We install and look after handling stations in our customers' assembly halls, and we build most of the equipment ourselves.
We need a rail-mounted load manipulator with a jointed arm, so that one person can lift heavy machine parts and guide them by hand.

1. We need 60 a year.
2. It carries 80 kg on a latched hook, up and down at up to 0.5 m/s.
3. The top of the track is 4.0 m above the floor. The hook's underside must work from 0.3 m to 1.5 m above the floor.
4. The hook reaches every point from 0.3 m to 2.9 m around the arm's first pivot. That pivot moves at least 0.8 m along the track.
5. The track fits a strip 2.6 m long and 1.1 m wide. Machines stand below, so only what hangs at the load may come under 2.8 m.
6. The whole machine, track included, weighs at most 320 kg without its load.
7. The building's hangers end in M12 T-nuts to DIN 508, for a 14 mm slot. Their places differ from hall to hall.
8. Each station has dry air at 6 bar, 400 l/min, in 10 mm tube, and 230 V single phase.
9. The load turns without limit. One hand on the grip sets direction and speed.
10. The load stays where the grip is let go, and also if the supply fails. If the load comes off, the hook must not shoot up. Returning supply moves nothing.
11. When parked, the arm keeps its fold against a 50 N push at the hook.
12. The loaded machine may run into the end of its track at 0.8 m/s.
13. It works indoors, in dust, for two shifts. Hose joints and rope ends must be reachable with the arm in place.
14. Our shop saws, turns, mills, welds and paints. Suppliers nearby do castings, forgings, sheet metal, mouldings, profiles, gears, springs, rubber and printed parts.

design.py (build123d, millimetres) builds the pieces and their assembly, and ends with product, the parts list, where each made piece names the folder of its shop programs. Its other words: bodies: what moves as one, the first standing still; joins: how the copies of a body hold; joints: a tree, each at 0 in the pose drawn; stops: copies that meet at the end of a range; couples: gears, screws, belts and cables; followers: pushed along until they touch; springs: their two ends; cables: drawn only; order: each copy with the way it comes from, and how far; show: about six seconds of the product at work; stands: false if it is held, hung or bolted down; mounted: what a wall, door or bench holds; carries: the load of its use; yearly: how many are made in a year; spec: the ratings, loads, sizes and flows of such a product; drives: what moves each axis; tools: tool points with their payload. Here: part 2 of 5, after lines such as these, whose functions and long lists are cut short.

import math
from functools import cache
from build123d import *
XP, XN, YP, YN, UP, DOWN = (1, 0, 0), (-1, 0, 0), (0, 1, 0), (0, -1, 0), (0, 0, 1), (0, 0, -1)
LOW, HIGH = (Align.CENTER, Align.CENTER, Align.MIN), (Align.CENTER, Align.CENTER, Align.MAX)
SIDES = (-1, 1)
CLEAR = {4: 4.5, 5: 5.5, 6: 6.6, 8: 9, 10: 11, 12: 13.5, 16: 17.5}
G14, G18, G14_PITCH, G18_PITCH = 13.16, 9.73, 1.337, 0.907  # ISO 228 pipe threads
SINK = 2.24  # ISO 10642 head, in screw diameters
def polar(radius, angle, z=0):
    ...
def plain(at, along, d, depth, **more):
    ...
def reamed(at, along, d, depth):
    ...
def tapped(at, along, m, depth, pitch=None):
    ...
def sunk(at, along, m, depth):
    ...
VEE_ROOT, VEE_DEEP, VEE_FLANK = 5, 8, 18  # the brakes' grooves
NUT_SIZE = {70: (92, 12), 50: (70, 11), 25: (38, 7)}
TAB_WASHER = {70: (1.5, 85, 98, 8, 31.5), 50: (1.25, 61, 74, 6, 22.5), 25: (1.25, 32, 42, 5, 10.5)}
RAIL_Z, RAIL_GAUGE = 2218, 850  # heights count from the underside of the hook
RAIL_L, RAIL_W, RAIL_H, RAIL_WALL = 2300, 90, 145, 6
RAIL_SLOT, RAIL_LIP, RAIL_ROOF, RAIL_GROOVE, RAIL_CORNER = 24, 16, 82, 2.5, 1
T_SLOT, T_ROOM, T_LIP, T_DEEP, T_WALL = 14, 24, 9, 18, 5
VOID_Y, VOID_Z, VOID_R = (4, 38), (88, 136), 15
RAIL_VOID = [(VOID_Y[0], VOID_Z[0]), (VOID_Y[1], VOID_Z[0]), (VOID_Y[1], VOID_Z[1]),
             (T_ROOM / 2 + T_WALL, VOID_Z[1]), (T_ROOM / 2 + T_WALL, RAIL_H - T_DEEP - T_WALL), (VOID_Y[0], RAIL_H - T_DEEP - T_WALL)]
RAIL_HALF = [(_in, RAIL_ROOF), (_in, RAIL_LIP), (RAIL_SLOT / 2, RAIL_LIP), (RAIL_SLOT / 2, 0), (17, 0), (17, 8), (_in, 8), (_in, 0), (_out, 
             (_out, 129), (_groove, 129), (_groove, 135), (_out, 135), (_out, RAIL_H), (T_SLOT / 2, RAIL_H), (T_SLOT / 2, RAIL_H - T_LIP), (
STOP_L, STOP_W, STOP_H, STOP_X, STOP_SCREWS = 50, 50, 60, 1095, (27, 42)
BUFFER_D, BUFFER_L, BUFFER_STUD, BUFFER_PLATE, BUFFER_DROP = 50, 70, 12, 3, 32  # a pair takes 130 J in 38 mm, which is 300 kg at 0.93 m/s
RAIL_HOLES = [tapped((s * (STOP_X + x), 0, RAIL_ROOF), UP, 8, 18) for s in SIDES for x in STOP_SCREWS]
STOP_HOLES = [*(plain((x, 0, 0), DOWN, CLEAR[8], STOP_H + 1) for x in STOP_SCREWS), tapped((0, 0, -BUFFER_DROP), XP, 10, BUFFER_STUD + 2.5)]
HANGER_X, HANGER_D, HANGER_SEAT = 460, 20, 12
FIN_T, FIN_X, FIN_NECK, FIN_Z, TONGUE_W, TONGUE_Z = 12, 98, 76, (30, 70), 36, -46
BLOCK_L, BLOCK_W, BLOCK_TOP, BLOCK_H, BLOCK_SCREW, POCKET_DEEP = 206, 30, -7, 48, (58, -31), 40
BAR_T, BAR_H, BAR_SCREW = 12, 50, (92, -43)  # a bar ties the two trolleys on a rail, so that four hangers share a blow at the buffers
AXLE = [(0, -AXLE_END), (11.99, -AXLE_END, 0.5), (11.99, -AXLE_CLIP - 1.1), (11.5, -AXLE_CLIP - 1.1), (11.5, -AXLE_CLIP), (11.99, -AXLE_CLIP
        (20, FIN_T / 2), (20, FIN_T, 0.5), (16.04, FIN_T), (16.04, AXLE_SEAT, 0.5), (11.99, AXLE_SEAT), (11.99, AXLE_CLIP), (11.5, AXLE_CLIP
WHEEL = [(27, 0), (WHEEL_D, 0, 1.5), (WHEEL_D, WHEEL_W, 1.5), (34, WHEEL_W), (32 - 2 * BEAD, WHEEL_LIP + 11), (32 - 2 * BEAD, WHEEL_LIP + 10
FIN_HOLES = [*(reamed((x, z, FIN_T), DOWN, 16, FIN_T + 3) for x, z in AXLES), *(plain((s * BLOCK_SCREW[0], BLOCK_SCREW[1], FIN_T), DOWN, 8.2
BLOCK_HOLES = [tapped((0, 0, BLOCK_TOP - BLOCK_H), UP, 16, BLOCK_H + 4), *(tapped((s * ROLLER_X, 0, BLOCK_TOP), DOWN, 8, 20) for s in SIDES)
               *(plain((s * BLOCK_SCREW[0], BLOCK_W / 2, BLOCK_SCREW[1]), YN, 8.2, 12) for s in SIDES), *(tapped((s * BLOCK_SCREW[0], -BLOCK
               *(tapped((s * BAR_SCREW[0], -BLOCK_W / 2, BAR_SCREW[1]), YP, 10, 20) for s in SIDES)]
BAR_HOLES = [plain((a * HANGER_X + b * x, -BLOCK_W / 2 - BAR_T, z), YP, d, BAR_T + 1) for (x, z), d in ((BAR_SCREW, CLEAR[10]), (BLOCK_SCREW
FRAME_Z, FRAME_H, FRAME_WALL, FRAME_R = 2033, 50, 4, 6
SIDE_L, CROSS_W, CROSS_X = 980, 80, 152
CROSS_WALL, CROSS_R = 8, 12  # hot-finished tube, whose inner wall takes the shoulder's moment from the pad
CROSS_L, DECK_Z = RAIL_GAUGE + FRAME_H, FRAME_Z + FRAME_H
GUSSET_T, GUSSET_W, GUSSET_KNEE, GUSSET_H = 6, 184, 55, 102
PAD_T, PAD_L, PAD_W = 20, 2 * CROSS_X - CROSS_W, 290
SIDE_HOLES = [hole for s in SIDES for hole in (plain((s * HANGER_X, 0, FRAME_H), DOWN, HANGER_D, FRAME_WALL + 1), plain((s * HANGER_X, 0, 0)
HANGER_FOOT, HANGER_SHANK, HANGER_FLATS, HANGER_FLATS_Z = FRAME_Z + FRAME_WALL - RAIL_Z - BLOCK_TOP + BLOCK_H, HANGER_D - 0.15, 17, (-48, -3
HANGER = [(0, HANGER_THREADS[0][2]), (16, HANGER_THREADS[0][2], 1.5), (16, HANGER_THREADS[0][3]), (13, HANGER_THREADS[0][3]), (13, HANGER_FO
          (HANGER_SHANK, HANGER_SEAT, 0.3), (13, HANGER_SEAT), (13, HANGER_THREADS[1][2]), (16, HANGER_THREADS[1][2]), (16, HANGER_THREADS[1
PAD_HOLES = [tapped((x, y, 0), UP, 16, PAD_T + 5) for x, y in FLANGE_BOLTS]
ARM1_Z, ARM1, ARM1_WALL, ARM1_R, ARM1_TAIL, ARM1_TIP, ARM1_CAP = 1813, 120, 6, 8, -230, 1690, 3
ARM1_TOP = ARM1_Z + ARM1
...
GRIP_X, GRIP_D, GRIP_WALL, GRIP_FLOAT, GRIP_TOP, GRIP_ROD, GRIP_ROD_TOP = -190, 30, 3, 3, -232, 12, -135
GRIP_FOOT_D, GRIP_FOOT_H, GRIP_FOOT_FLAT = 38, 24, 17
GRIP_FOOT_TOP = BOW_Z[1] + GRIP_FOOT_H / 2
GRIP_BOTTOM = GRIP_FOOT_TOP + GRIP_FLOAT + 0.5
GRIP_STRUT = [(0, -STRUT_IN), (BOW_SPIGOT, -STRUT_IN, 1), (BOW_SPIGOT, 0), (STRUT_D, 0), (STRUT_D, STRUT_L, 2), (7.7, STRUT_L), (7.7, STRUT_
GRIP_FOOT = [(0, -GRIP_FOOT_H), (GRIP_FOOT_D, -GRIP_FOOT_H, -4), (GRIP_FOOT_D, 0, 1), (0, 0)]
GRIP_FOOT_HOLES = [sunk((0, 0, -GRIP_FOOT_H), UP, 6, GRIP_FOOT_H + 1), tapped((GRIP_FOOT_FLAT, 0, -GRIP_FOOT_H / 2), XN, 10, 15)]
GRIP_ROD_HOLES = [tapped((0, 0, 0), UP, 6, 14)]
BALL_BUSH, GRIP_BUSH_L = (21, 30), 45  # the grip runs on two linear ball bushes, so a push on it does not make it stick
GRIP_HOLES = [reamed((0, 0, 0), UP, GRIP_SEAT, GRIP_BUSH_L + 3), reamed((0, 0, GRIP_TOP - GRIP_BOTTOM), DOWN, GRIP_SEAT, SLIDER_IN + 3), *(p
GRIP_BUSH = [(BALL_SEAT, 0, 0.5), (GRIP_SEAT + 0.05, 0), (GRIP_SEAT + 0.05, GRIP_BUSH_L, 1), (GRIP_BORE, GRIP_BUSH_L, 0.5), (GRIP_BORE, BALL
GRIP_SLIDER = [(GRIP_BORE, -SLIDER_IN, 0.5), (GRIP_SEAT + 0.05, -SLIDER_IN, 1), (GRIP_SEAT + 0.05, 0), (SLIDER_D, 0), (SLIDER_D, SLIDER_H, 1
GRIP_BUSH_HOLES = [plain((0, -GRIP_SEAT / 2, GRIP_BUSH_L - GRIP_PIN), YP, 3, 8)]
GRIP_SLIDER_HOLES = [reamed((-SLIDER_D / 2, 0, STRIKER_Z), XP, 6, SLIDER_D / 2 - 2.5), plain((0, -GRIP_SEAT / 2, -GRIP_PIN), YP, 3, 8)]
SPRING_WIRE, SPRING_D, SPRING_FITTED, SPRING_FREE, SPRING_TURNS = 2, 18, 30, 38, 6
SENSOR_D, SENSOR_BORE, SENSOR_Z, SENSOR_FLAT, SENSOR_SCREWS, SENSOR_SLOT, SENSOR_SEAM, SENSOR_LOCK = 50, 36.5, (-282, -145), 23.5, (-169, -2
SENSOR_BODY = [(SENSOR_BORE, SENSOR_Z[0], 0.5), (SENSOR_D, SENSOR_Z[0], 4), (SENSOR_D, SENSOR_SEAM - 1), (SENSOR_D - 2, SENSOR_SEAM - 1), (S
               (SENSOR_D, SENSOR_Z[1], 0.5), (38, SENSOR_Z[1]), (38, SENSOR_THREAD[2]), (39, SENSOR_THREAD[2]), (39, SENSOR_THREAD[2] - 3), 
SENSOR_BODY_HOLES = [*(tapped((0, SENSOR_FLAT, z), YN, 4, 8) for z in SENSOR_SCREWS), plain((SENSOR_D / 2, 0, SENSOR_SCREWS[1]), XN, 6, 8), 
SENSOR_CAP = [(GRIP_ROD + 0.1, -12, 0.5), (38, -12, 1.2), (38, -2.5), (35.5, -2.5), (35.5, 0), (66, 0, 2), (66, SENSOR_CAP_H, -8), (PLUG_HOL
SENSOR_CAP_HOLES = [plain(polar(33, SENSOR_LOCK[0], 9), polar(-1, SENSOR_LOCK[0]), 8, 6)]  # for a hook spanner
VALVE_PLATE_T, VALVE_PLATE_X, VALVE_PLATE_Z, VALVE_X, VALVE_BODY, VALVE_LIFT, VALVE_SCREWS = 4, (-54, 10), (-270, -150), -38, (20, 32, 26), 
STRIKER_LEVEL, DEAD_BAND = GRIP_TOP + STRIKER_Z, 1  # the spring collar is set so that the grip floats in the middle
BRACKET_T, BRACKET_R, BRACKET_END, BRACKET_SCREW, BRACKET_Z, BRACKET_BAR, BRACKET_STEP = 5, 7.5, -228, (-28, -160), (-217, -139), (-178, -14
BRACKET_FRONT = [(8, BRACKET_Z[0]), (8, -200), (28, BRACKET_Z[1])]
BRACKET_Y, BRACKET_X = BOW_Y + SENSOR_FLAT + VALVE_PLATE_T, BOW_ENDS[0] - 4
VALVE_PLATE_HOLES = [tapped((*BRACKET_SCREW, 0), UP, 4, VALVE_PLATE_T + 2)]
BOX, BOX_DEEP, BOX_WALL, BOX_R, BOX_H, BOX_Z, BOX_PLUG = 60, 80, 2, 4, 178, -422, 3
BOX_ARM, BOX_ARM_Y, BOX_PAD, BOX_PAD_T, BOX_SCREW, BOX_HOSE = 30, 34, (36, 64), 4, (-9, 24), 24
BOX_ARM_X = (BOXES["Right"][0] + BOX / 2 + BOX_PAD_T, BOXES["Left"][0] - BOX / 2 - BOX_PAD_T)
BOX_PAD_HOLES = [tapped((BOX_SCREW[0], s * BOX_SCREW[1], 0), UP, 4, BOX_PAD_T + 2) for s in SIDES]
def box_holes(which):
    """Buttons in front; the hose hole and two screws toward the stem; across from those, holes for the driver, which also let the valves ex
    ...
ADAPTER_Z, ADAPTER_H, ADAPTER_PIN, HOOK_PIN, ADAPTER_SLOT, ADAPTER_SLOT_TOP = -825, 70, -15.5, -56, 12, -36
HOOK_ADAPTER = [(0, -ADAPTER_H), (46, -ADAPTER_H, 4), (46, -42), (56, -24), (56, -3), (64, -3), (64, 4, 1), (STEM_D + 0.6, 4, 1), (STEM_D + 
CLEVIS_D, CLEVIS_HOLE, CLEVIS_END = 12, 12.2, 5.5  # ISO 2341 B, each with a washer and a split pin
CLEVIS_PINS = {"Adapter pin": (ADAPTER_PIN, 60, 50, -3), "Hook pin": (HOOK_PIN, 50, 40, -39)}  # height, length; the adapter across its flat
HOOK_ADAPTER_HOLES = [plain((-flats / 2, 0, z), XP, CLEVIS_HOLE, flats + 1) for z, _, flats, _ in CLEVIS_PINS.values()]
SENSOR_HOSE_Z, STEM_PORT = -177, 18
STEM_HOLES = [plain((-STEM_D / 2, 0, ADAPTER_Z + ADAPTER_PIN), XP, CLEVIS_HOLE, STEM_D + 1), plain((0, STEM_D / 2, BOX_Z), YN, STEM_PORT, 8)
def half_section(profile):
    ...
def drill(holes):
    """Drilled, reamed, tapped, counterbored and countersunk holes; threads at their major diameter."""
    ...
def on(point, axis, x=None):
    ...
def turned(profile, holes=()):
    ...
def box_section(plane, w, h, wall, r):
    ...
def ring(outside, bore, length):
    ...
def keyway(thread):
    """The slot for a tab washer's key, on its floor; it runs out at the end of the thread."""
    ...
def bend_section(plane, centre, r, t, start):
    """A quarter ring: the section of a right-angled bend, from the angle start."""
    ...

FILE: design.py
# ---- Rails, trolleys, carriage
@cache
def rail_section():
    with BuildSketch() as section:
        Polygon(*RAIL_HALF, *[(-y, z) for y, z in reversed(RAIL_HALF)], align=None)
        fillet(section.vertices(), RAIL_CORNER)
        with BuildSketch(mode=Mode.SUBTRACT) as voids:
            Polygon(*RAIL_VOID, align=None)
            for k, corner in enumerate(RAIL_VOID):
                fillet(voids.vertices().sort_by_distance(corner)[0], VOID_R if k < 3 else T_WALL)
            mirror(about=Plane.YZ)
    return section.sketch


def make_rail():
    with BuildPart() as rail:
        extrude(Plane.YZ * rail_section(), RAIL_L / 2, both=True)
        drill(RAIL_HOLES)
    return rail.part


def make_end_stop():
    with BuildPart() as stop:
        Box(STOP_L, STOP_W, STOP_H, align=(Align.MIN, Align.CENTER, Align.MAX))
        drill(STOP_HOLES)
    return stop.part


def trolley_plate_blank():
    half = [(FIN_NECK - TONGUE_W, BLOCK_TOP), (FIN_NECK - TONGUE_W, TONGUE_Z), (FIN_NECK, TONGUE_Z), (FIN_NECK, FIN_Z[0]), (FIN_X, FIN_Z[0]), (FIN_X, FIN_Z[1])]
    with BuildSketch() as blank:
        Polygon(*half, *[(-x, y) for x, y in reversed(half)], align=None)
        fillet(blank.vertices().filter_by(lambda v: abs(v.Y - BLOCK_TOP) > 1), 3)
    return blank.sketch


def make_trolley_plate():
    with BuildPart() as plate:
        extrude(trolley_plate_blank(), FIN_T)
        drill(FIN_HOLES)
    return plate.part


def trolley_pockets():
    with BuildSketch(Plane.XY.offset(BLOCK_TOP)) as pockets:
        with Locations(*[(s * BLOCK_SCREW[0], 0) for s in SIDES]):
            SlotCenterToCenter(TONGUE_W, FIN_T + 0.6)
    return pockets.sketch


def make_trolley_block():
    with BuildPart() as block:
        with Locations((0, 0, BLOCK_TOP)):
            Box(BLOCK_L, BLOCK_W, BLOCK_H, align=HIGH)
        extrude(trolley_pockets(), -POCKET_DEEP, mode=Mode.SUBTRACT)
        with Locations((0, 0, BLOCK_TOP - BLOCK_H)):
            Cylinder(HANGER_D / 2, HANGER_SEAT, align=LOW, mode=Mode.SUBTRACT)
        drill(BLOCK_HOLES)
    return block.part


def make_trolley_bar():
    """In the trolleys' frame, midway between the two."""
    with BuildPart() as bar:
        with Locations((0, -BLOCK_W / 2, BLOCK_TOP - BLOCK_H / 2)):
            Box(2 * HANGER_X + BLOCK_L, BAR_T, BAR_H, align=(Align.CENTER, Align.MAX, Align.CENTER))
        drill(BAR_HOLES)
    return bar.part


def make_hanger():
    with BuildPart() as hanger:
        revolve(half_section(HANGER), Axis.Z)
        with Locations(*[Location(polar(HANGER_FLATS / 2, a, HANGER_FLATS_Z[0]), a) for a in (90, 270)]):
            Box(HANGER_D, HANGER_D, HANGER_FLATS_Z[1] - HANGER_FLATS_Z[0], align=(Align.MIN, Align.CENTER, Align.MIN), mode=Mode.SUBTRACT)
    return hanger.part


def make_wheel_axle():
    return turned(AXLE)


def make_wheel():
    return turned(WHEEL)


def make_side_tube():
    with BuildPart() as tube:
        extrude(box_section(Plane((0, 0, FRAME_H / 2), YP, XP), FRAME_H, FRAME_H, FRAME_WALL, FRAME_R), SIDE_L / 2, both=True)
        drill(SIDE_HOLES)
    return tube.part


CROSS_HOLES = [plain((0, RAIL_GAUGE / 2 - 100, 0), UP, 5, CROSS_WALL + 2)]  # vents the welded tube


def make_cross_tube():
    with BuildPart() as tube:
        extrude(box_section(Plane((0, 0, FRAME_H / 2), XP, YN), CROSS_W, FRAME_H, CROSS_WALL, CROSS_R), CROSS_L / 2, both=True)
        drill(CROSS_HOLES)
    return tube.part


def gusset_blank():
    half = [(GUSSET_W / 2, 2), (GUSSET_W / 2, GUSSET_KNEE), (CROSS_W / 2 + 2, GUSSET_H)]
    with BuildSketch() as blank:
        Polygon(*half, *[(-x, y) for x, y in reversed(half)], align=None)
        fillet(blank.vertices(), 3)
    return blank.sketch


def make_gusset():
    with BuildPart() as gusset:
        extrude(gusset_blank(), GUSSET_T)
    return gusset.part


def shoulder_pad_blank():
    with BuildSketch() as blank:
        RectangleRounded(PAD_L, PAD_W, 3)
        Circle(HUB_D / 2 + 0.5, mode=Mode.SUBTRACT)
    return blank.sketch


def make_shoulder_pad():
    with BuildPart() as pad:
        extrude(shoulder_pad_blank(), PAD_T)
        drill(PAD_HOLES)
    return pad.part


# ---- Shoulder and first arm
def make_shoulder_housing():
    return turned(SHOULDER_HOUSING, SHOULDER_HOUSING_HOLES)


def make_shoulder_spindle():
    with BuildPart() as spindle:
        revolve(half_section(SHOULDER_SPINDLE), Axis.Z)
        for face, deep in SPINDLE1_PORTS:
            with Locations((0, 0, face + deep / 2)):
                Cylinder(G14 / 2, abs(deep), mode=Mode.SUBTRACT)
        extrude(keyway(SPINDLE1_THREAD), 10, mode=Mode.SUBTRACT)
        drill(SHOULDER_SPINDLE_HOLES)
    return spindle.part


def make_bearing_spacer():
    return turned(BEARING_SPACER)


def make_shoulder_cap():
    return turned(SHOULDER_CAP, SHOULDER_CAP_HOLES)


def shoulder_plate_blank():
    with BuildSketch() as blank:
        RectangleRounded(CLAMP1, CLAMP1, CLAMP1_R)
    return blank.sketch


def make_shoulder_plate():
    with BuildPart() as plate:
        extrude(shoulder_plate_blank(), CLAMP1_T)
        drill(SHOULDER_PLATE_HOLES)
    return plate.part


SHOULDER_STRAP_HOLES = [plain((x, y, CLAMP1_T), DOWN, CLEAR[12], CLAMP1_T + 1) for x, y in TIES1]


def make_shoulder_strap():
    with BuildPart() as plate:
        extrude(shoulder_plate_blank(), CLAMP1_T)
        drill(SHOULDER_STRAP_HOLES)
    return plate.part


def brake_bracket_blank():
    with BuildSketch() as blank:
        with Locations((0, sum(BRAKE_BRACKET_Z) / 2)):
            RectangleRounded(BRAKE_BRACKET_W, BRAKE_BRACKET_Z[1] - BRAKE_BRACKET_Z[0], 5)
    return blank.sketch


def make_brake_bracket():
    with BuildPart() as bracket:
        extrude(brake_bracket_blank(), BRAKE_BRACKET_T)
        with Locations((0, BRAKE_LEDGE, BRAKE_BRACKET_T)):
            Box(BRAKE_BRACKET_W, CLAMP1_T, BRAKE_STEP, align=(Align.CENTER, Align.MAX, Align.MAX), mode=Mode.SUBTRACT)
        drill(BRAKE_BRACKET_HOLES)
    return bracket.part


def make_brake_shoe():
    with BuildPart() as shoe:
        revolve(half_section(BRAKE_SHOE), Axis.Z)
        with Locations(*[Rot(0, 0, a) * Location((0, WEDGE_TIP / 2, SHOE_L), (VEE_FLANK, 0, 0)) * Pos(0, 0, -WEDGE_L) for a in (0, 180)]):
            Box(2 * SHOE_D, SHOE_D, SHOE_D, align=(Align.CENTER, Align.MIN, Align.MIN), mode=Mode.SUBTRACT)
    return shoe.part


BOSS_HOLE = BOSS_BODY + 0.3


def make_first_arm():
    with BuildPart() as arm:
        extrude(box_section(Plane((ARM1_TAIL + ARM1_CAP, 0, ARM1 / 2), YP, XP), ARM1, ARM1, ARM1_WALL, ARM1_R), ARM1_TIP - ARM1_TAIL - 2 * ARM1_CAP)
        with Locations((ELBOW_X, 0, 0)):
            Cylinder(BOSS_HOLE / 2, ARM1, align=LOW, mode=Mode.SUBTRACT)
        drill(FIRST_ARM_HOLES)
    return arm.part


def arm_cap_blank():
    with BuildSketch() as blank:
        RectangleRounded(ARM1, ARM1, ARM1_R)
    return blank.sketch


def make_arm_cap():
    with BuildPart() as cap:
        extrude(arm_cap_blank(), ARM1_CAP)
    return cap.part


# ---- Cabinet
def make_saddle():
    """Hooks over the first arm; z = 0 on the arm's top, the long leg at -y."""
    near, far = -ARM1 / 2, ARM1 / 2 + SADDLE_PLAY
    with BuildPart() as saddle:
        with BuildSketch(Plane.YZ) as section:
            Polygon((near - SADDLE_T, -SADDLE_LEGS[0]), (near, -SADDLE_LEGS[0]), (near, 0), (far, 0), (far, -SADDLE_LEGS[1]), (far + SADDLE_T, -SADDLE_LEGS[1]), (far + SADDLE_T, SADDLE_T), (near - SADDLE_T, SADDLE_T), align=None)
            fillet(section.vertices().group_by(Axis.Y)[-2], SADDLE_R)
            fillet(section.vertices().filter_by(lambda v: v.Y > SADDLE_T - 0.1), SADDLE_R + SADDLE_T)
        extrude(amount=SADDLE_L / 2, both=True)
        drill([plain((x - HOSE_HOLE_AT[0], near - SADDLE_T, CABINET_Z + y - ARM1_TOP), YP, d, SADDLE_T + 1) for (x, y), d in cabinet_holes()])
    return saddle.part


def cabinet_holes():
    return [(HOSE_HOLE_AT, HOSE_HOLE), *((p, 7) for p in CABINET_SCREWS)]


TRAY_LAPS = (SHEET_R + SHEET_T, SHEET_R - 0.5)  # how far the long and the short walls run on past their bends


def tray(w, h, deep, holes):
    """A sheet box folded up from its floor; the long walls lap the short ones."""
    edge = SHEET_R + SHEET_T
    with BuildPart() as box:
        Box(w - 2 * edge, h - 2 * edge, SHEET_T, align=LOW)
        for turn, along, out, lap in ((0, h, w, TRAY_LAPS[1]), (90, w, h, TRAY_LAPS[0]), (180, h, w, TRAY_LAPS[1]), (270, w, h, TRAY_LAPS[0])):
            across = Plane.XZ.rotated((0, 0, turn))
            extrude(bend_section(across, (out / 2 - edge, edge), SHEET_R, SHEET_T, -90), along / 2 - edge, both=True)
            with Locations(Location(polar(out / 2 - SHEET_T / 2, turn, edge), turn)):
                Box(SHEET_T, along - 2 * edge + 2 * lap, deep - edge, align=LOW)
        drill(holes)
    return box.part


def make_cabinet():
    return tray(CABINET_W, CABINET_H, CABINET_DEEP, [plain((x, y, 0), UP, d, SHEET_T + 1) for (x, y), d in cabinet_holes()])


DOOR_FRONT = CABINET_DEEP + DOOR_GAP + DOOR_DEEP


def make_door():
    return tray(CABINET_W, DOOR_H, DOOR_DEEP, [plain((LOCK_X, DOOR_H / 2, DOOR_FRONT - LOCK_Z), YN, LOCK_HOLE, SHEET_T + 1)])


def backplate_blank():
    with BuildSketch() as blank:
        RectangleRounded(*BACKPLATE, 5)
        with Locations((LOCK_X, SHEET_T - CABINET_H / 2)):  # it passes the lock tab on its way in
            RectangleRounded(LOCK_FINGER[0] + 6, 2 * LOCK_FINGER[1] + 6, 3, mode=Mode.SUBTRACT)
        for at, d in cabinet_holes():
            with Locations(at):
                Circle(d / 2, mode=Mode.SUBTRACT)
    return blank.sketch


def make_backplate():
    with BuildPart() as plate:
        extrude(backplate_blank(), BACKPLATE_T)
        drill(BACKPLATE_HOLES)
    return plate.part


def lock_tab_blank():
    with BuildSketch() as blank:
        for size in (LOCK_TAB, LOCK_FINGER):
            Rectangle(*size, align=(Align.CENTER, Align.MIN))
        fillet(blank.vertices().filter_by(lambda v: v.Y > 1), 2)
    return blank.sketch


def make_lock_tab():
    with BuildPart() as tab:
        extrude(lock_tab_blank(), LOCK_T)
    return tab.part


# ---- Elbow
def boss_openings():
    """The hose window, and the notch in the rim."""
    with BuildSketch(Plane.YZ) as openings:
        with Locations((0, BOSS_WINDOW_Z)):
            SlotOverall(*BOSS_WINDOW)
        with Locations((0, BOSS_TOP)):
            SlotCenterToCenter(BOSS_NOTCH, BOSS_NOTCH, rotation=90)
    return openings.sketch


def make_elbow_housing():
    with BuildPart() as housing:
        revolve(half_section(ELBOW_HOUSING), Axis.Z)
        extrude(boss_openings(), -BOSS_BODY, mode=Mode.SUBTRACT)
        drill(ELBOW_HOUSING_HOLES)
    return housing.part


def make_elbow_lid():
    return turned(ELBOW_LID, ELBOW_LID_HOLES)


def make_elbow_spindle():
    with BuildPart() as spindle:
        revolve(half_section(ELBOW_SPINDLE), Axis.Z)
        with Locations((0, BELL_OPEN, 0)):
            Box(2 * BELL_D, BELL_D, BELL_ROOF, align=(Align.CENTER, Align.MIN, Align.MIN), mode=Mode.SUBTRACT)
        extrude(keyway(SPINDLE2_THREAD), 10, mode=Mode.SUBTRACT)
        drill(ELBOW_SPINDLE_HOLES + BELL_WALL_HOLES)
    return spindle.part


def make_brake_drum():
    return turned(BRAKE_DRUM)


def make_guide_foot():
    with BuildPart() as foot:
        revolve(half_section(GUIDE_FOOT), Axis.Z)
        with Locations(Location((0, 0, FOOT_NOTCH_H), FOOT_NOTCH_ANGLE)):
            Box(HEAD_D, FOOT_NOTCH, FOOT_H, align=(Align.MIN, Align.CENTER, Align.MAX), mode=Mode.SUBTRACT)
        drill(GUIDE_FOOT_HOLES)
    return foot.part


def guide_lug_blank():
    with BuildSketch() as blank:
        Circle(BELL_ROOM / 2)
        with Locations((0, BELL_OPEN + LUG_PLAY)):
            Rectangle(GUIDE_LUG_W, BELL_ROOM, align=(Align.CENTER, Align.MAX), mode=Mode.INTERSECT)
            Rectangle(*LUG_EARS, align=(Align.CENTER, Align.MIN))
        fillet(blank.vertices().group_by(Axis.Y)[-1], LUG_EARS[1] - 4)
        Circle(HEAD_D / 2, mode=Mode.SUBTRACT)
        Rectangle(LUG_MOUTH, HEAD_D, align=(Align.CENTER, Align.MIN), mode=Mode.SUBTRACT)
    return blank.sketch


def make_guide_lug():
    with BuildPart() as lug:
        extrude(guide_lug_blank(), GUIDE_LUG_T)
        drill(GUIDE_LUG_HOLES)
    return lug.part


def bent_tube(corners, radii, d, wall):
    with BuildPart() as tube:
        with BuildLine() as path:
            FilletPolyline(*corners, radius=radii)
        with BuildSketch(Plane(corners[0], z_dir=Vector(corners[1]) - Vector(corners[0]))):
            Circle(d / 2)
            Circle(d / 2 - wall, mode=Mode.SUBTRACT)
        sweep(path=path.wire())
    return tube.part


def guide_corners(foot, head):
    return [(0, foot, 0), (0, GUIDE_OUT, 0), (0, GUIDE_OUT, GUIDE_H), (0, head, GUIDE_H)]


def make_hose_guide():
    return bent_tube(guide_corners(*GUIDE_ENDS), GUIDE_R, GUIDE_D, GUIDE_WALL)


def elbow_strap_blank():
    with BuildSketch() as blank:
        RectangleRounded(*CLAMP2, CLAMP2_R)
    return blank.sketch


def elbow_plate_blank():
    with BuildSketch() as blank:
        add(elbow_strap_blank())
        Circle(SPIGOT_HOLE / 2, mode=Mode.SUBTRACT)
        SlotCenterPoint((HOSE_SLOT_X[0] / 2, HOSE_SLOT_Y / 2), (HOSE_SLOT_X[0], HOSE_SLOT_Y), HOSE_SLOT, mode=Mode.SUBTRACT)
        SlotCenterPoint((HOSE_SLOT_X[0] + 15, HOSE_SLOT_Y), (HOSE_SLOT_X[0], HOSE_SLOT_Y), HOSE_SLOT, mode=Mode.SUBTRACT)
    return blank.sketch


def make_elbow_plate():
    with BuildPart() as plate:
        extrude(elbow_plate_blank(), CLAMP2_T)
        drill(ELBOW_PLATE_HOLES)
    return plate.part


def make_elbow_strap():
    with BuildPart() as plate:
        extrude(elbow_strap_blank(), CLAMP2_T)
        drill(ELBOW_STRAP_HOLES)
    return plate.part


def make_tie_sleeve():
    return ring(SLEEVE_D, SLEEVE_D - 2 * SLEEVE_WALL, SLEEVE_L)


# ---- Second arm and lift
def hose_slot():
    with BuildSketch() as slot:
        SlotCenterPoint((sum(HOSE_SLOT_X) / 2, HOSE_SLOT_Y), (HOSE_SLOT_X[0], HOSE_SLOT_Y), HOSE_SLOT)
    return slot.sketch


def make_second_arm():
    with BuildPart() as arm:
        extrude(box_section(Plane.YZ.offset(CYLINDER_X), ARM2, ARM2, ARM2_WALL, ARM2_R), ARM2_END - CYLINDER_X)
        with BuildSketch(Plane.XY.offset(-ARM2 / 2)):
            for x, y, length, width in FLOOR_SLOTS:
                with Locations((x, y)):
                    RectangleRounded(length, width, SLOT_R)
        extrude(amount=ARM2_R, mode=Mode.SUBTRACT)
        extrude(hose_slot(), ARM2, mode=Mode.SUBTRACT)
        drill(SECOND_ARM_HOLES)
    return arm.part


def tail_plate_blank():
    with BuildSketch() as blank:
        RectangleRounded(ARM2, ARM2, ARM2_R)
        Circle(TAIL_VENT / 2, mode=Mode.SUBTRACT)
    return blank.sketch


TAIL_PLATE_HOLES = [*(sunk((x, y, 0), UP, 8, TAIL_T + 1) for x, y in CYLINDER_SCREWS), *(reamed((x, y, 0), UP, 6, TAIL_T + 3) for x, y in TAIL_DOWELS)]

def make_tail_plate():
    with BuildPart() as plate:
        extrude(tail_plate_blank(), TAIL_T)
        drill(TAIL_PLATE_HOLES)
    return plate.part


def fork_outline():
    half = [(FORK_BACK, FORK_W / 2), (FORK_ROOT, FORK_W / 2), (FORK_ROOT, PRONG[1]), (FORK_NOSE, PRONG[1]), (FORK_NOSE, PRONG[0]), (FORK_ROOT, PRONG[0])]
    with BuildSketch() as outline:
        Polygon(*[(x, -y) for x, y in half], *reversed(half), align=None)
        fillet(outline.vertices().filter_by(lambda v: abs(v.X - FORK_ROOT) < 1 and abs(v.Y) < PRONG[1] + 1), FORK_R + 0.5)
    return outline.sketch


def make_sheave_block():
    with BuildPart() as block:
        extrude(fork_outline(), FORK_H / 2, both=True)
        drill(FORK_HOLES)
    return block.part


def make_glide_pad():
    with BuildPart() as pad:
        Box(GLIDE_L, GLIDE_W, GLIDE_H, align=LOW)
        chamfer(pad.edges().group_by(Axis.Z)[-1], GLIDE_CHAMFER)
        with Locations(*[(s * GLIDE_SCREW, 0, GLIDE_H) for s in SIDES]):
            CounterBoreHole(CLEAR[5] / 2, GLIDE_COUNTERBORE / 2, GLIDE_H - GLIDE_FLOOR)
    return pad.part


def make_block_pin():
    return turned(BLOCK_PIN)


def make_block_sheave():
    return turned(BLOCK_SHEAVE)


def make_tip_sheave():
    return turned(TIP_SHEAVE)


def make_sheave_pin():
    return turned(SHEAVE_PIN, SHEAVE_PIN_HOLES)


def make_sheave_washer():
    return turned(SHEAVE_WASHER)


def make_front_hub():
    return turned(FRONT_HUB, HUB_HOLES)


def make_rear_hub():
    return turned(REAR_HUB, HUB_HOLES)


def conduit_holder_blank():
    with BuildSketch() as blank:
        Rectangle(*HOLDER[:2], align=(Align.MIN, Align.CENTER))
        with Locations(*[(sum(HOLDER_BAY) / 2, s * (HOLDER_SPINE + HOLDER[1]) / 2) for s in SIDES]):
            RectangleRounded(HOLDER_BAY[1] - HOLDER_BAY[0], HOLDER[1], 4, mode=Mode.SUBTRACT)
    return blank.sketch


def make_conduit_holder():
    with BuildPart() as holder:
        extrude(conduit_holder_blank(), HOLDER[2])
        drill(HOLDER_HOLES)
    return holder.part


def make_conduit():
    return ring(CONDUIT_D, CONDUIT_D - 2 * CONDUIT_WALL, CONDUIT_X[1] - CONDUIT_X[0])


def make_rope_anchor():
    with BuildPart() as anchor:
        Box(*ANCHOR, align=(Align.MIN, Align.CENTER, Align.MIN))
        drill(ANCHOR_HOLES)
    return anchor.part


COVER_HOLES = [((CONNECTOR_X[0] - ARM2_TIP, 0), 16.5), *(((COVER_SCREW[0] - ARM2_TIP, s * COVER_SCREW[1]), CLEAR[4]) for s in SIDES)]


def make_tip_cover():
    """x = 0 on its face, z = 0 on the arm's axis; a flange goes under the arm."""
    edge, under = COVER_R + COVER_T, -ARM2 / 2 - COVER_T
    with BuildPart() as cover:
        with BuildSketch(Plane((0, 0, (ARM2 / 2 + under + edge) / 2), YP, XP)) as face:
            Rectangle(ARM2, ARM2 / 2 - under - edge)
            fillet(face.vertices().group_by(Axis.Y)[-1], ARM2_R)
        extrude(amount=-COVER_T)
        extrude(bend_section(Plane.XZ, (-edge, under + edge), COVER_R, COVER_T, -90), ARM2 / 2, both=True)
        with BuildSketch(Plane.XY.offset(under)):
            Polygon((-edge, -ARM2 / 2), (-edge, ARM2 / 2), (-COVER_FLANGE[1], COVER_FLANGE[0] / 2), (-COVER_FLANGE[1], -COVER_FLANGE[0] / 2), align=None)
            for at, d in COVER_HOLES:
                with Locations(at):
                    Circle(d / 2, mode=Mode.SUBTRACT)
        extrude(amount=COVER_T)
    return cover.part


# ---- Yoke and handle
def yoke_blank():
    corners = [(YOKE_ROPES[0][0] + YOKE_EAR, -YOKE_EAR), (YOKE_ROPES[0][0] + YOKE_EAR, YOKE_EAR), (0, YOKE_RIM + 6), (YOKE_ROPES[2][0] - YOKE_EAR, ROPE_Y + YOKE_EAR),
               (YOKE_ROPES[1][0] - YOKE_EAR, -ROPE_Y - YOKE_EAR), (0, -YOKE_RIM - 6), (COIL_FEET[0][0] + 12, -YOKE_RIM)]
    with BuildSketch() as blank:
        Polygon(*corners, align=None)
        fillet(blank.vertices().filter_by(lambda v: abs(v.X) < 1), 2 * YOKE_RIM)
        fillet([blank.vertices().sort_by_distance((x, y, 0))[0] for x, y in corners if x], YOKE_EAR)
        Circle(YOKE_HOLE / 2, mode=Mode.SUBTRACT)
    return blank.sketch


def make_yoke():
    with BuildPart() as yoke:
        extrude(yoke_blank(), -YOKE_T)
        drill(YOKE_HOLES)
    return yoke.part


def make_swivel_housing():
    return turned(SWIVEL_HOUSING, SWIVEL_HOUSING_HOLES)


def make_swivel_shaft():
    with BuildPart() as shaft:
        revolve(half_section(SWIVEL_SHAFT), Axis.Z)
        with Locations((0, 0, SWIVEL_PORT[0])):
            Cylinder(8, -SWIVEL_PORT[1], align=HIGH, mode=Mode.SUBTRACT)
        extrude(keyway(SWIVEL_THREAD), 10, mode=Mode.SUBTRACT)
    return shaft.part


def make_stem():
    with BuildPart() as stem:
        with BuildSketch(Plane.XY.offset(STEM_END)):
            Circle(STEM_D / 2)
            Circle(STEM_D / 2 - STEM_WALL, mode=Mode.SUBTRACT)
        extrude(amount=STEM_TOP - STEM_END)
        drill(STEM_HOLES)
    return stem.part


def make_box_arm():
    with BuildPart() as arm:
        extrude(box_section(Plane((BOX_ARM_X[0], BOX_ARM_Y, 0), YP, XP), BOX_ARM, BOX_ARM, BOX_WALL, BOX_R), BOX_ARM_X[1] - BOX_ARM_X[0])
        Cylinder(STEM_D / 2, 2 * BOX_ARM, mode=Mode.SUBTRACT)
        drill(BOX_ARM_HOLES)
    return arm.part


BOX_ARM_HOLES = [plain((0, BOX_ARM_Y - BOX_ARM / 2, 0), YP, STEM_PORT, 5)]


def box_pad_blank():
    with BuildSketch() as blank:
        RectangleRounded(*BOX_PAD, 6)
        Circle(BOX_HOSE / 2, mode=Mode.SUBTRACT)
    return blank.sketch


def make_box_pad():
    with BuildPart() as pad:
        extrude(box_pad_blank(), BOX_PAD_T)
        drill(BOX_PAD_HOLES)
    return pad.part


def button_box(which):
    with BuildPart() as box:
        extrude(box_section(Plane.XY, BOX, BOX_DEEP, BOX_WALL, BOX_R), BOX_H / 2, both=True)
        drill(box_holes(which))
    return box.part


def make_left_box():
    return button_box("Left")


def make_right_box():
    return button_box("Right")


def make_bow():
    return bent_tube([(BOW_ENDS[0], 0, BOW_Z[0]), (BOW_X, 0, BOW_Z[0]), (BOW_X, 0, BOW_Z[1]), (BOW_ENDS[1], 0, BOW_Z[1])], BOW_R, BOW_D, BOW_WALL)


def make_bow_plug():
    return turned(BOW_PLUG, BOW_PLUG_HOLES)


def make_grip_strut():
    return turned(GRIP_STRUT)


def clamp_outline(neck=0):
    """Half a split collar with two ears; with a neck out to the lug."""
    with BuildSketch() as outline:
        Circle(CLAMP_RING / 2)
        Rectangle(2 * CLAMP_EAR, 2 * CLAMP_EAR_T)
        if neck:
            with Locations((-CLAMP_EAR, 0)):
                Rectangle(LUG_L, neck, align=(Align.MIN, Align.MIN))
        with Locations((0, CLAMP_GAP)):
            Rectangle(4 * CLAMP_EAR, 4 * CLAMP_EAR, align=(Align.CENTER, Align.MIN), mode=Mode.INTERSECT)
        fillet(outline.vertices().filter_by(lambda v: abs(math.hypot(v.X, v.Y) - CLAMP_RING / 2) < 0.01), CLAMP_R)
        Circle(STEM_D / 2, mode=Mode.SUBTRACT)
    return outline.sketch


def lug_outline():
    """The eye for the bow and its blends into the neck, as y and z."""
    with BuildSketch() as outline:
        with Locations((BOW_Y, 0)):
            Circle(LUG_D / 2)
            Rectangle(LUG_D / 2 + 4, CLAMP_T, align=(Align.MAX, Align.CENTER))
        fillet(outline.vertices().filter_by(lambda v: BOW_Y - LUG_D / 2 < v.X < BOW_Y), CLAMP_R)
    return outline.sketch


def make_cross_clamp():
    with BuildPart() as clamp:
        extrude(clamp_outline(BOW_Y), CLAMP_T / 2, both=True)
        extrude(Plane.YZ.offset(-CLAMP_EAR) * lug_outline(), LUG_L)
        with Locations(on((-CLAMP_EAR, BOW_Y, 0), XP)):
            Cylinder(LUG_BORE / 2, LUG_L + 1, align=LOW, mode=Mode.SUBTRACT)
        drill(CLAMP_HOLES)
    return clamp.part


def make_clamp_cap():
    with BuildPart() as cap:
        extrude(clamp_outline(), CLAMP_T / 2, both=True)
        drill(CLAMP_CAP_HOLES)
    return cap.part


BRACKET_EDGE = BRACKET_R + BRACKET_T
BRACKET_BEND = (BRACKET_X - BRACKET_EDGE, BRACKET_Y - BRACKET_R)
BRACKET_SIDE = [(BRACKET_X - BRACKET_STEP, BRACKET_Z[1]), (BRACKET_X - BRACKET_STEP - 10, BRACKET_BAR[1]), (BRACKET_END, BRACKET_BAR[1]), (BRACKET_END, BRACKET_BAR[0]), (BRACKET_X - BRACKET_STEP - 10, BRACKET_BAR[0]), (BRACKET_X - BRACKET_STEP, BRACKET_Z[0])]
BRACKET_HOLE, BRACKET_SIDE_HOLES = 5, [(GRIP_X, SENSOR_SCREWS[0]), (GRIP_X + BRACKET_SCREW[0], BRACKET_SCREW[1])]


def make_sensor_bracket():
    with BuildPart() as bracket:
        with BuildSketch(Plane.YZ.offset(BRACKET_X)):
            Polygon(*BRACKET_FRONT, (BRACKET_BEND[1], BRACKET_Z[1]), (BRACKET_BEND[1], BRACKET_Z[0]), align=None)
            with Locations((BOW_Y, BOW_Z[0])):
                Circle(CLEAR[10] / 2, mode=Mode.SUBTRACT)
        extrude(amount=BRACKET_T, dir=XN)
        extrude(bend_section(Plane.XY.offset(BRACKET_Z[0]), BRACKET_BEND, BRACKET_R, BRACKET_T, 0), BRACKET_Z[1] - BRACKET_Z[0])
        with BuildSketch(Plane.XZ.offset(-BRACKET_Y)):
            Polygon((BRACKET_BEND[0], BRACKET_Z[1]), *BRACKET_SIDE, (BRACKET_BEND[0], BRACKET_Z[0]), align=None)
            with Locations(*BRACKET_SIDE_HOLES):
                Circle(BRACKET_HOLE / 2, mode=Mode.SUBTRACT)
        extrude(amount=BRACKET_T, dir=YP)
    return bracket.part


VALVE_SCREW_PLACES = [(VALVE_X, STRIKER_LEVEL + s * (VALVE_LIFT + z)) for s in SIDES for z in VALVE_SCREWS]


def valve_plate_blank():
    with BuildSketch() as blank:
        with Locations((sum(VALVE_PLATE_X) / 2, sum(VALVE_PLATE_Z) / 2)):
            RectangleRounded(VALVE_PLATE_X[1] - VALVE_PLATE_X[0], VALVE_PLATE_Z[1] - VALVE_PLATE_Z[0], 3)
        with Locations(*[(0, z) for z in SENSOR_SCREWS]):
            Circle(CLEAR[4] / 2, mode=Mode.SUBTRACT)
        with Locations(*VALVE_SCREW_PLACES):
            Circle(CLEAR[4] / 2, mode=Mode.SUBTRACT)
    return blank.sketch


def make_valve_plate():
    with BuildPart() as plate:
        extrude(valve_plate_blank(), VALVE_PLATE_T)
        drill(VALVE_PLATE_HOLES)
    return plate.part


def make_sensor_body():
    with BuildPart() as body:
        revolve(half_section(SENSOR_BODY), Axis.Z)
        with Locations((0, SENSOR_FLAT, SENSOR_Z[1])):
            Box(SENSOR_D, SENSOR_D, SENSOR_Z[1] - SENSOR_Z[0], align=(Align.CENTER, Align.MIN, Align.MAX), mode=Mode.SUBTRACT)
        with BuildSketch(Plane((0, 0, STRIKER_LEVEL), YP, XP)):
            SlotOverall(6 + 2 * GRIP_FLOAT, SENSOR_SLOT, rotation=90)
        extrude(amount=-SENSOR_D, mode=Mode.SUBTRACT)
        drill(SENSOR_BODY_HOLES)
    return body.part


def make_sensor_cap():
    return turned(SENSOR_CAP, SENSOR_CAP_HOLES)


def make_grip():
    with BuildPart() as grip:
        with BuildSketch():
            Circle(GRIP_D / 2)
            Circle(GRIP_D / 2 - GRIP_WALL, mode=Mode.SUBTRACT)
        extrude(amount=GRIP_TOP - GRIP_BOTTOM)
        drill(GRIP_HOLES)
    return grip.part


def make_grip_rod():
    with BuildPart() as rod:
        Cylinder(GRIP_ROD / 2, GRIP_ROD_TOP - GRIP_FOOT_TOP, align=LOW)
        drill(GRIP_ROD_HOLES)
    return rod.part


def make_grip_foot():
    with BuildPart() as foot:
        revolve(half_section(GRIP_FOOT), Axis.Z)
        with Locations((GRIP_FOOT_FLAT, 0, 0)):
            Box(GRIP_FOOT_D, GRIP_FOOT_D, GRIP_FOOT_H, align=(Align.MIN, Align.CENTER, Align.MAX), mode=Mode.SUBTRACT)
        drill(GRIP_FOOT_HOLES)
    return foot.part


def make_grip_bush():
    return turned(GRIP_BUSH, GRIP_BUSH_HOLES)


def make_grip_slider():
    return turned(GRIP_SLIDER, GRIP_SLIDER_HOLES)


def make_grip_spring():
    return ring(SPRING_D, SPRING_D - 2 * SPRING_WIRE, SPRING_FITTED)


def make_hook_adapter():
    with BuildPart() as adapter:
        revolve(half_section(HOOK_ADAPTER), Axis.Z)
        with Locations((0, 0, ADAPTER_SLOT_TOP)):
            Box(ADAPTER_SLOT, 2 * ADAPTER_H, ADAPTER_H, align=HIGH, mode=Mode.SUBTRACT)
        with Locations(*[Location(polar(flats / 2, a, top), a) for *_, flats, top in CLEVIS_PINS.values() for a in (0, 180)]):
            Box(ADAPTER_H, ADAPTER_H, ADAPTER_H, align=(Align.MIN, Align.CENTER, Align.MAX), mode=Mode.SUBTRACT)
        drill(HOOK_ADAPTER_HOLES)
    return adapter.part


# ---- Standard parts
HEX = {5: 8, 8: 13, 12: 18, 16: 24, 20: 30}
NUT_H, WASHER = {8: 6.8, 12: 10.8, 16: 14.8}, {12: (13, 24, 2.5), 16: (17, 30, 3)}
KEY = {4: 3, 5: 4, 6: 5, 8: 6, 10: 8, 12: 10}


def hexagon(af, z=0):
    with BuildSketch(Plane.XY.offset(z)) as section:
        RegularPolygon(af / 2, 6, major_radius=False)
    return section.sketch


@cache
def make_screw(standard, m, length):
    head = {"ISO4762": [(m, 0), ({4: 7, 5: 8.5}.get(m, round(1.6 * m)), 0), ({4: 7, 5: 8.5}.get(m, round(1.6 * m)), m, m / 10), (0, m)],
            "ISO7380": [(m, 0), (1.9 * m if m < 6 else 1.75 * m, 0), (1.9 * m if m < 6 else 1.75 * m, 0.55 * m, -0.45 * m), (0, 0.55 * m)],
            "ISO10642": [(m, -0.62 * m), (SINK * m, 0), (0, 0)]}.get(standard, [(m, 0), (0, 0)])
    with BuildPart() as screw:
        revolve(half_section([(0, -length), (m, -length, 0.6), *head]), Axis.Z)
        if standard == "ISO4017":
            extrude(hexagon(HEX[m]), 0.625 * m)
        elif standard != "ROD":
            extrude(hexagon(KEY[m] if standard == "ISO4762" else m / 2 if standard == "ISO4026" else 0.625 * m, head[-1][1]), -0.4 * m, mode=Mode.SUBTRACT)
    return screw.part


@cache
def make_nut(m, af, height):
    with BuildPart() as nut:
        extrude(hexagon(af), height)
        revolve(half_section([(m, 0), (af, 0), (1.2 * af, 0.06 * af), (1.2 * af, height - 0.06 * af), (af, height), (m, height)] if height > 0.15 * af else [(m, 0), (2 * af, 0), (2 * af, height), (m, height)]), Axis.Z, mode=Mode.INTERSECT)
    return nut.part


def make_lock_nut(m):
    """ISO 7040: a nylon ring in a collar on the hexagon."""
    with BuildPart() as nut:
        add(make_nut(m, HEX[m], NUT_H[m]))
        revolve(half_section([(m, NUT_H[m]), (0.94 * HEX[m], NUT_H[m]), (0.8 * HEX[m], NUT_H[m] + 0.3 * m), (m, NUT_H[m] + 0.3 * m)]), Axis.Z)
    return nut.part


def make_washer(m):
    return ring(WASHER[m][1], WASHER[m][0], WASHER[m][2])


def make_dowel(d, length):
    return turned([(0, 0), (d, 0, d / 10), (d, length, d / 10), (0, length)])


def make_grip_pin():
    """ISO 8752 3 x 8, as it sits in its hole: from z = 0 down, the slot at -y."""
    d, length, wall = 3, 8, 0.6
    with BuildPart() as pin:
        revolve(half_section([(d - 2 * wall, -length), (d - wall, -length), (d, wall - length), (d, -wall), (d - wall, 0), (d - 2 * wall, 0)]), Axis.Z)
        Box(0.12 * d, d, length, align=(Align.CENTER, Align.MAX, Align.MAX), mode=Mode.SUBTRACT)
    return pin.part


def make_clevis_pin(name):
    """The head's underside on z = 0, the cross hole along y."""
    length = CLEVIS_PINS[name][1]
    return turned([(0, -length), (CLEVIS_D, -length, 1.5), (CLEVIS_D, 0), (20, 0), (20, 4, 1.6), (0, 4)], [plain((0, CLEVIS_D / 2, CLEVIS_END - length), YN, 3.2, CLEVIS_D)])


SPLIT_D, SPLIT_L, SPLIT_EYE, SPLIT_LONG, SPLIT_OPEN = 2.8, 20, (5.6, 6.4), 3.2, 60  # ISO 1234 3.2 x 20


def make_split_pin():
    """The eye's foot on z = 0, the legs opened behind the clevis pin."""
    gap, turn = 0.01 * SPLIT_D, math.radians(SPLIT_OPEN)
    r, h = (SPLIT_EYE[0] - SPLIT_D) / 2 + gap, SPLIT_EYE[1] - SPLIT_EYE[0] / 2
    r_foot = (h * h + gap * gap - r * r) / (2 * (r - gap))
    x, z = (r_foot + gap) * r / (r_foot + r), r_foot * h / (r_foot + r)
    with BuildPart() as pin:
        for side, length in ((1, SPLIT_L + SPLIT_LONG), (-1, SPLIT_L)):
            with BuildSketch() as section:
                Circle(SPLIT_D / 2)
                with Locations((side * (gap - SPLIT_D), 0)):
                    Rectangle(2 * SPLIT_D, 2 * SPLIT_D, mode=Mode.SUBTRACT)
            x_bent, z_bent, tail = side * (gap + SPLIT_D - SPLIT_D * math.cos(turn)), -CLEVIS_D - SPLIT_D * math.sin(turn), length - CLEVIS_D - SPLIT_D * turn
            with BuildLine(Plane.XZ) as leg:
                Line((side * gap, 0), (side * gap, -CLEVIS_D))
                TangentArc((side * gap, -CLEVIS_D), (x_bent, z_bent), tangent=(0, -1))
                Line((x_bent, z_bent), (x_bent + side * tail * math.sin(turn), z_bent - tail * math.cos(turn)))
            sweep(section.sketch, path=leg.line)
        with BuildLine(Plane.XZ) as eye_line:
            foot = TangentArc((-gap, 0), (-x, z), tangent=(0, 1))
            eye = TangentArc((-x, z), (x, z), tangent=foot % 1)
            TangentArc((x, z), (gap, 0), tangent=eye % 1)
        sweep(section.sketch, path=eye_line.line)
    return pin.part


def make_ball_bush():
    outside, length = BALL_BUSH
    return turned([(GRIP_ROD + 0.04, 0), (outside, 0, 0.4), (outside, length, 0.4), (GRIP_ROD + 0.04, length)])


def make_bearing_inner(bore, outside, width):
    return ring(bore + 0.32 * (outside - bore), bore, width)


def make_bearing_outer(bore, outside, width):
    inside = bore + 0.32 * (outside - bore) + 0.4
    return turned([(inside, 0), (outside, 0, 0.3), (outside, width, 0.3), (inside, width)])


def make_circlip(groove, wide, lug):
    """DIN 471, sprung into its groove."""
    with BuildPart() as clip:
        with BuildSketch():
            with Locations((0, 0.2 * wide)):
                Circle(groove / 2 + 0.8 * wide)
            Rectangle(10, groove / 2 + lug, align=(Align.CENTER, Align.MAX))
            Circle(groove / 2 + lug, mode=Mode.INTERSECT)
            Circle(groove / 2, mode=Mode.SUBTRACT)
            Rectangle(3.3, groove, align=(Align.CENTER, Align.MAX), mode=Mode.SUBTRACT)
        extrude(amount=1)
    return clip.part


# Taper roller bearings, ISO 355: bore, outside, width, cone width, cup width, roller, rollers, cup angle, roller lean, apex, apex to roller
TAPER = {30210: (50, 90, T30210, 20, 17, 9.4, 20, 15.996, 14.12, -127.99, 143.474), 32014: (70, 110, T32014, 25, 19, 9.4, 26, 16.168, 14.655, -160.36, 177.9)}


def make_taper_cup(size):
    _, outside, _, _, width, _, _, angle, _, apex, _ = TAPER[size]
    race = lambda z: 0.08 + 2 * (z - apex) * math.tan(math.radians(angle))
    return turned([(race(0), 0), (outside, 0, -1.5), (outside, width), (race(width), width)])


def make_taper_cone(size):
    bore, outside, total, width, _, roller, count, angle, lean, apex, reach = TAPER[size]
    half, long = math.radians(angle - lean), 0.68 * width
    low, high = total - 0.87 * width, total - 0.19 * width
    d_low, d_high = (2 * (z - apex) * math.tan(math.radians(lean) - half) + 0.1 for z in (low, high))
    with BuildPart() as cone:
        revolve(half_section([(bore, total - width), (d_low + 0.24 * roller, total - width), (d_low + 0.24 * roller, low), (d_low, low), (d_high, high), (d_high + 0.7 * roller, high), (d_high + 0.7 * roller, total), (bore, total, -1.5)]), Axis.Z)
        with Locations(*[Rot(0, 0, 360 * k / count) * Pos(0, 0, apex) * Rot(0, lean, 0) * Pos(0, 0, reach) for k in range(count)]):
            Cone((reach - long / 2) * math.tan(half), (reach + long / 2) * math.tan(half), long)
    return cone.part


def make_shaft_seal(d, outside, w):
    """DIN 3760 type A, its air side on z = 0."""
    case = [(0.93, 0), (1, 0.1), (1, 0.9), (0.93, 1), (0.76, 1), (0.72, 0.28)]
    lip = [(0.3, 0.28), (0.25, 0.42), (0.36, 0.66), (0.36, 0.88), (0.23, 0.95), (0, 0.72), (0.205, 0.28), (0.22, 0)]
    return turned([*((d + a * (outside - d), b * w) for a, b in case), *((d + 2 * a * w, b * w) for a, b in lip)])


def make_bearing_nut(m):
    outside, height = NUT_SIZE[m]
    with BuildPart() as nut:
        revolve(half_section([(m, 0), (outside, 0, 0.25 * height), (outside, height, 0.5), (m, height)]), Axis.Z)
        with PolarLocations(outside / 2, 4):
            Box(5, 6, height, align=LOW, mode=Mode.SUBTRACT)
    return nut.part


def make_tab_washer(m):
    """Its key at +x; the tab at +y is bent up into a slot of the nut."""
    (outside, height), (t, rim, over, width, key), tabs = NUT_SIZE[m], TAB_WASHER[m], 13
    with BuildPart() as washer:
        with BuildSketch():
            Circle(rim / 2)
            with Locations(*[Rot(0, 0, 90 + 360 * k / tabs) for k in range(1, tabs)]):
                Rectangle(over / 2, 4, align=(Align.MIN, Align.CENTER))
            Rectangle(4, outside / 2 - 1, align=(Align.CENTER, Align.MIN))
            Circle(m / 2 + 0.05, mode=Mode.SUBTRACT)
            with Locations((key, 0)):
                Rectangle(m / 2 - key + 1, width, align=(Align.MIN, Align.CENTER))
        extrude(amount=t)
        with Locations((0, outside / 2 - 1, 0)):
            Box(4, t, 0.7 * height, align=(Align.CENTER, Align.MAX, Align.MIN))
    return washer.part


def make_o_ring(bore, cord):
    with BuildPart() as seal:
        Torus((bore + cord) / 2, cord / 2)
    return seal.part


THRUST_BORE, THRUST_OD, THRUST_H, THRUST_BALL = 25, 42, 11, 6.35  # 51105
THRUST_TRACK = (THRUST_BORE + THRUST_OD) / 4


def thrust_washer(bore, outside):
    with BuildPart() as washer:
        Cylinder(outside / 2, (THRUST_H - 0.55 * THRUST_BALL) / 2, align=LOW)
        Cylinder(bore / 2, THRUST_H, mode=Mode.SUBTRACT)
        fillet(washer.edges().filter_by(GeomType.CIRCLE).group_by(Axis.Z)[0], 0.6)
        with Locations((0, 0, THRUST_H / 2 + 0.02 * THRUST_BALL - 0.02)):
            Torus(THRUST_TRACK, 0.52 * THRUST_BALL, mode=Mode.SUBTRACT)
    return washer.part


def make_thrust_housing_washer():
    return thrust_washer(THRUST_BORE + 1, THRUST_OD)


def make_thrust_balls():
    with BuildPart() as balls:
        Cylinder(THRUST_TRACK + 0.58 * THRUST_BALL, 0.35 * THRUST_BALL)
        Cylinder(THRUST_TRACK - 0.58 * THRUST_BALL, THRUST_H, mode=Mode.SUBTRACT)
        with PolarLocations(THRUST_TRACK, 14):
            Sphere(THRUST_BALL / 2)
    return Pos(0, 0, THRUST_H / 2) * balls.part


def make_thrust_shaft_washer():
    return Location((0, 0, THRUST_H), (180, 0, 0)) * thrust_washer(THRUST_BORE, THRUST_OD - 0.2)


def make_buffer_foot():
    return turned([(0, -BUFFER_STUD), (10, -BUFFER_STUD, 1), (10, 0), (BUFFER_D, 0), (BUFFER_D, BUFFER_PLATE), (0, BUFFER_PLATE)])


def make_buffer_rubber():
    return turned([(0, BUFFER_PLATE), (BUFFER_D, BUFFER_PLATE), (BUFFER_D, BUFFER_L - BUFFER_PLATE), (0, BUFFER_L - BUFFER_PLATE)])


def make_buffer_cap():
    return turned([(0, BUFFER_L - BUFFER_PLATE), (BUFFER_D, BUFFER_L - BUFFER_PLATE), (BUFFER_D, BUFFER_L, 1), (0, BUFFER_L)])


def make_hand_plug():
    return turned([(0, 0), (HAND_HOLE - 4, 0), (HAND_HOLE - 4, -ARM2_WALL), (HAND_HOLE + 0.09, -ARM2_WALL, 0.5), (HAND_HOLE + 0.09, 0), (HAND_HOLE + 6, 0), (HAND_HOLE + 6, 2, -1.5), (0, 2)])


def make_lock_housing():
    return turned([(10.1, -LOCK_L), (16, -LOCK_L, 0.5), (16, 0), (22, 0), (22, 3, 1), (10.1, 3)])


def make_lock_spindle():
    """A slot for the key in its face, a square for the cam at its inner end."""
    with BuildPart() as spindle:
        revolve(half_section([(0, -LOCK_L - 0.2), (10, -LOCK_L - 0.2), (10, 3, 0.3), (0, 3)]), Axis.Z)
        with Locations((0, 0, 3)):
            Box(10, 2, 3, align=HIGH, mode=Mode.SUBTRACT)
        with Locations((0, 0, -LOCK_L)):
            Box(LOCK_SQUARE, LOCK_SQUARE, LOCK_CAM_T + 0.1, align=HIGH)
        drill(LOCK_SPINDLE_HOLES)
    return spindle.part


LOCK_SPINDLE_HOLES = [tapped((0, 0, -LOCK_L - LOCK_CAM_T - 0.1), UP, 5, 10)]


def make_lock_cam():
    """The hook lies across x, and opens toward -y."""
    with BuildPart() as cam:
        with BuildSketch():
            Circle(LOCK_HOOK[1])
            Circle(LOCK_HOOK[0], mode=Mode.SUBTRACT)
            Polygon((0, 0), polar(2 * LOCK_HOOK[1], -20)[:2], polar(2 * LOCK_HOOK[1], 35)[:2], align=None, mode=Mode.INTERSECT)
            SlotCenterPoint(polar(sum(LOCK_HOOK) / 4, 35)[:2], (0, 0), LOCK_HOOK[1] - LOCK_HOOK[0])
            Circle(10)
            Rectangle(LOCK_SQUARE + 0.05, LOCK_SQUARE + 0.05, mode=Mode.SUBTRACT)
        extrude(amount=-LOCK_CAM_T)
    return cam.part


def make_guide_sheath():
    return bent_tube(guide_corners(HEAD_D / 2, SHEATH_END), GUIDE_R, SHEATH_D, (SHEATH_D - GUIDE_D) / 2)


def make_hole_plug():
    return turned([(0, 0), (PLUG_HOLE - 4, 0), (PLUG_HOLE - 4, -6), (PLUG_HOLE + 0.09, -6, 1), (PLUG_HOLE + 0.09, 0), (PLUG_HOLE + 6, 0), (PLUG_HOLE + 6, 3, -2), (0, 3)])


def make_grommet(hole, bore, length):
    return turned([(bore, -length), (hole + 0.4, -length, 1), (hole + 0.4, 0), (hole + 4, 0), (hole + 4, 2), (bore, 2, -1.5)])


def make_fitting(thread, stud, af, tube, height):
    """Straight push-in fitting: the hexagon seats on z = 0."""
    with BuildPart() as fitting:
        revolve(half_section([(0.7 * tube, -stud), (thread, -stud, 0.6), (thread, 0), (af - 1, 0), (af - 1, 5), (tube + 6, 5), (tube + 6, height - 3), (tube + 3, height - 3), (tube + 3, height), (tube, height), (tube, 4), (0.7 * tube, 4)]), Axis.Z)
        extrude(hexagon(af), 5)
        Cylinder(0.35 * tube, 12, mode=Mode.SUBTRACT)
    return fitting.part

# The rotors of the inlet and the swivel union reach through their bodies, and are tightened by a hexagon socket in the top
UNION_RISE = HUB_TOP + CAP_T - SPINDLE1_TOP


def make_inlet_union_body():
    with BuildPart() as body:
        revolve(half_section([(14.1, 0), (48, 0), (48, 4), (26, 4), (26, 28, -4), (14.1, 28), (14.1, 19), (20, 19), (20, 9), (14.1, 9)]), Axis.Z)
        with Locations(on((0, 8, 14), YP)):
            Cylinder(8, 22, align=LOW)
        with Locations(on((0, 0, 14), YP)):
            Cylinder(5, 30, align=LOW, mode=Mode.SUBTRACT)
        drill([plain((s * UNION_SCREW, 0, 4), DOWN, CLEAR[4], 5) for s in SIDES])
    return body.part


def make_inlet_union_rotor():
    with BuildPart() as rotor:
        revolve(half_section([(8, -UNION_RISE - 10), (G14, -UNION_RISE - 10, 0.6), (G14, -UNION_RISE), (18, -UNION_RISE), (18, -3), (14, -3), (14, 28), (0, 28), (0, 19), (8, 19)]), Axis.Z)
        with Locations(on((0, 0, 14), YP)):
            Cylinder(4, 14, mode=Mode.SUBTRACT)
        extrude(hexagon(8, 28), -6, mode=Mode.SUBTRACT)
    return rotor.part


def make_elbow_union_stem():
    """Its lip lies on the elbow housing's rim, with a key in the notch; the sockets face the window."""
    lip = ARM1 + LID_ROOF - 0.2
    with BuildPart() as stem:
        revolve(half_section([(0, UNION_FOOT_Z), (UNION_FOOT, UNION_FOOT_Z, 1), (UNION_FOOT, BOSS_TOP), (UNION_FOOT + 6, BOSS_TOP), (UNION_FOOT + 6, lip), (UNION_STEM, lip),
                              (UNION_STEM, HEAD_TOP + 0.1), (HEAD_CAP, HEAD_TOP + 0.1), (HEAD_CAP, HEAD_TOP + 3, -2), (0, HEAD_TOP + 3)]), Axis.Z)
        with Locations(on((0, 0, BOSS_TOP - BOSS_NOTCH / 2), XN)):
            Cylinder(BOSS_NOTCH / 2 - 0.1, UNION_FOOT / 2 + 3, align=LOW)
        drill([plain((-UNION_FOOT / 2, y, BOSS_WINDOW_Z), XP, tube, 12) for tube, y in UNION_SOCKETS.items()])
    return stem.part


HEAD_PLUG_L = 5
HEAD_HOLES = [plain(polar(HEAD_D / 2, PORT_ANGLE, z), polar(-1, PORT_ANGLE), 8, HEAD_PLUG_L + 0.6) for z in HEAD_PLUGS]


def make_elbow_union_body():
    """Its outlets lie in a socket at +y, which takes the guide's sheath."""
    under = ARM1 + LID_ROOF + 0.5
    with BuildPart() as body:
        revolve(half_section([(UNION_STEM + 0.1, under), (HEAD_D, under, 1), (HEAD_D, HEAD_TOP, -2), (UNION_STEM + 0.1, HEAD_TOP)]), Axis.Z)
        drill([plain((0, HEAD_D / 2, HEAD_PORT), YN, SHEATH_D - 0.4, HEAD_D / 2 - SHEATH_END), *HEAD_HOLES])
    return body.part


UNION_PORT_Z, UNION_PORTS = 22, (-45, -135)


def make_swivel_union_body():
    skirt = SWIVEL_TOP - UNION_Z
    with BuildPart() as body:
        revolve(half_section([(24.1, 0), (44, 0), (44, skirt), (66, skirt, 0.5), (66, 6), (46, 6), (46, UNION_H, -4), (24.1, UNION_H)]), Axis.Z)
        drill([plain((x, y, 6), DOWN, CLEAR[4], 7 - skirt) for x, y in SWIVEL_UNION_SCREWS] + [plain(polar(23, a, UNION_PORT_Z), polar(-1, a), 7, 6) for a in UNION_PORTS])
    return body.part


def make_swivel_union_rotor():
    seat = SHAFT_TOP - UNION_Z
    with BuildPart() as rotor:
        revolve(half_section([(11, seat - 11), (16, seat - 11, 0.8), (16, seat), (24, seat), (24, UNION_H, 0.5), (0, UNION_H), (0, 10), (11, 10)]), Axis.Z)
        extrude(hexagon(10, UNION_H), -8, mode=Mode.SUBTRACT)
    return rotor.part
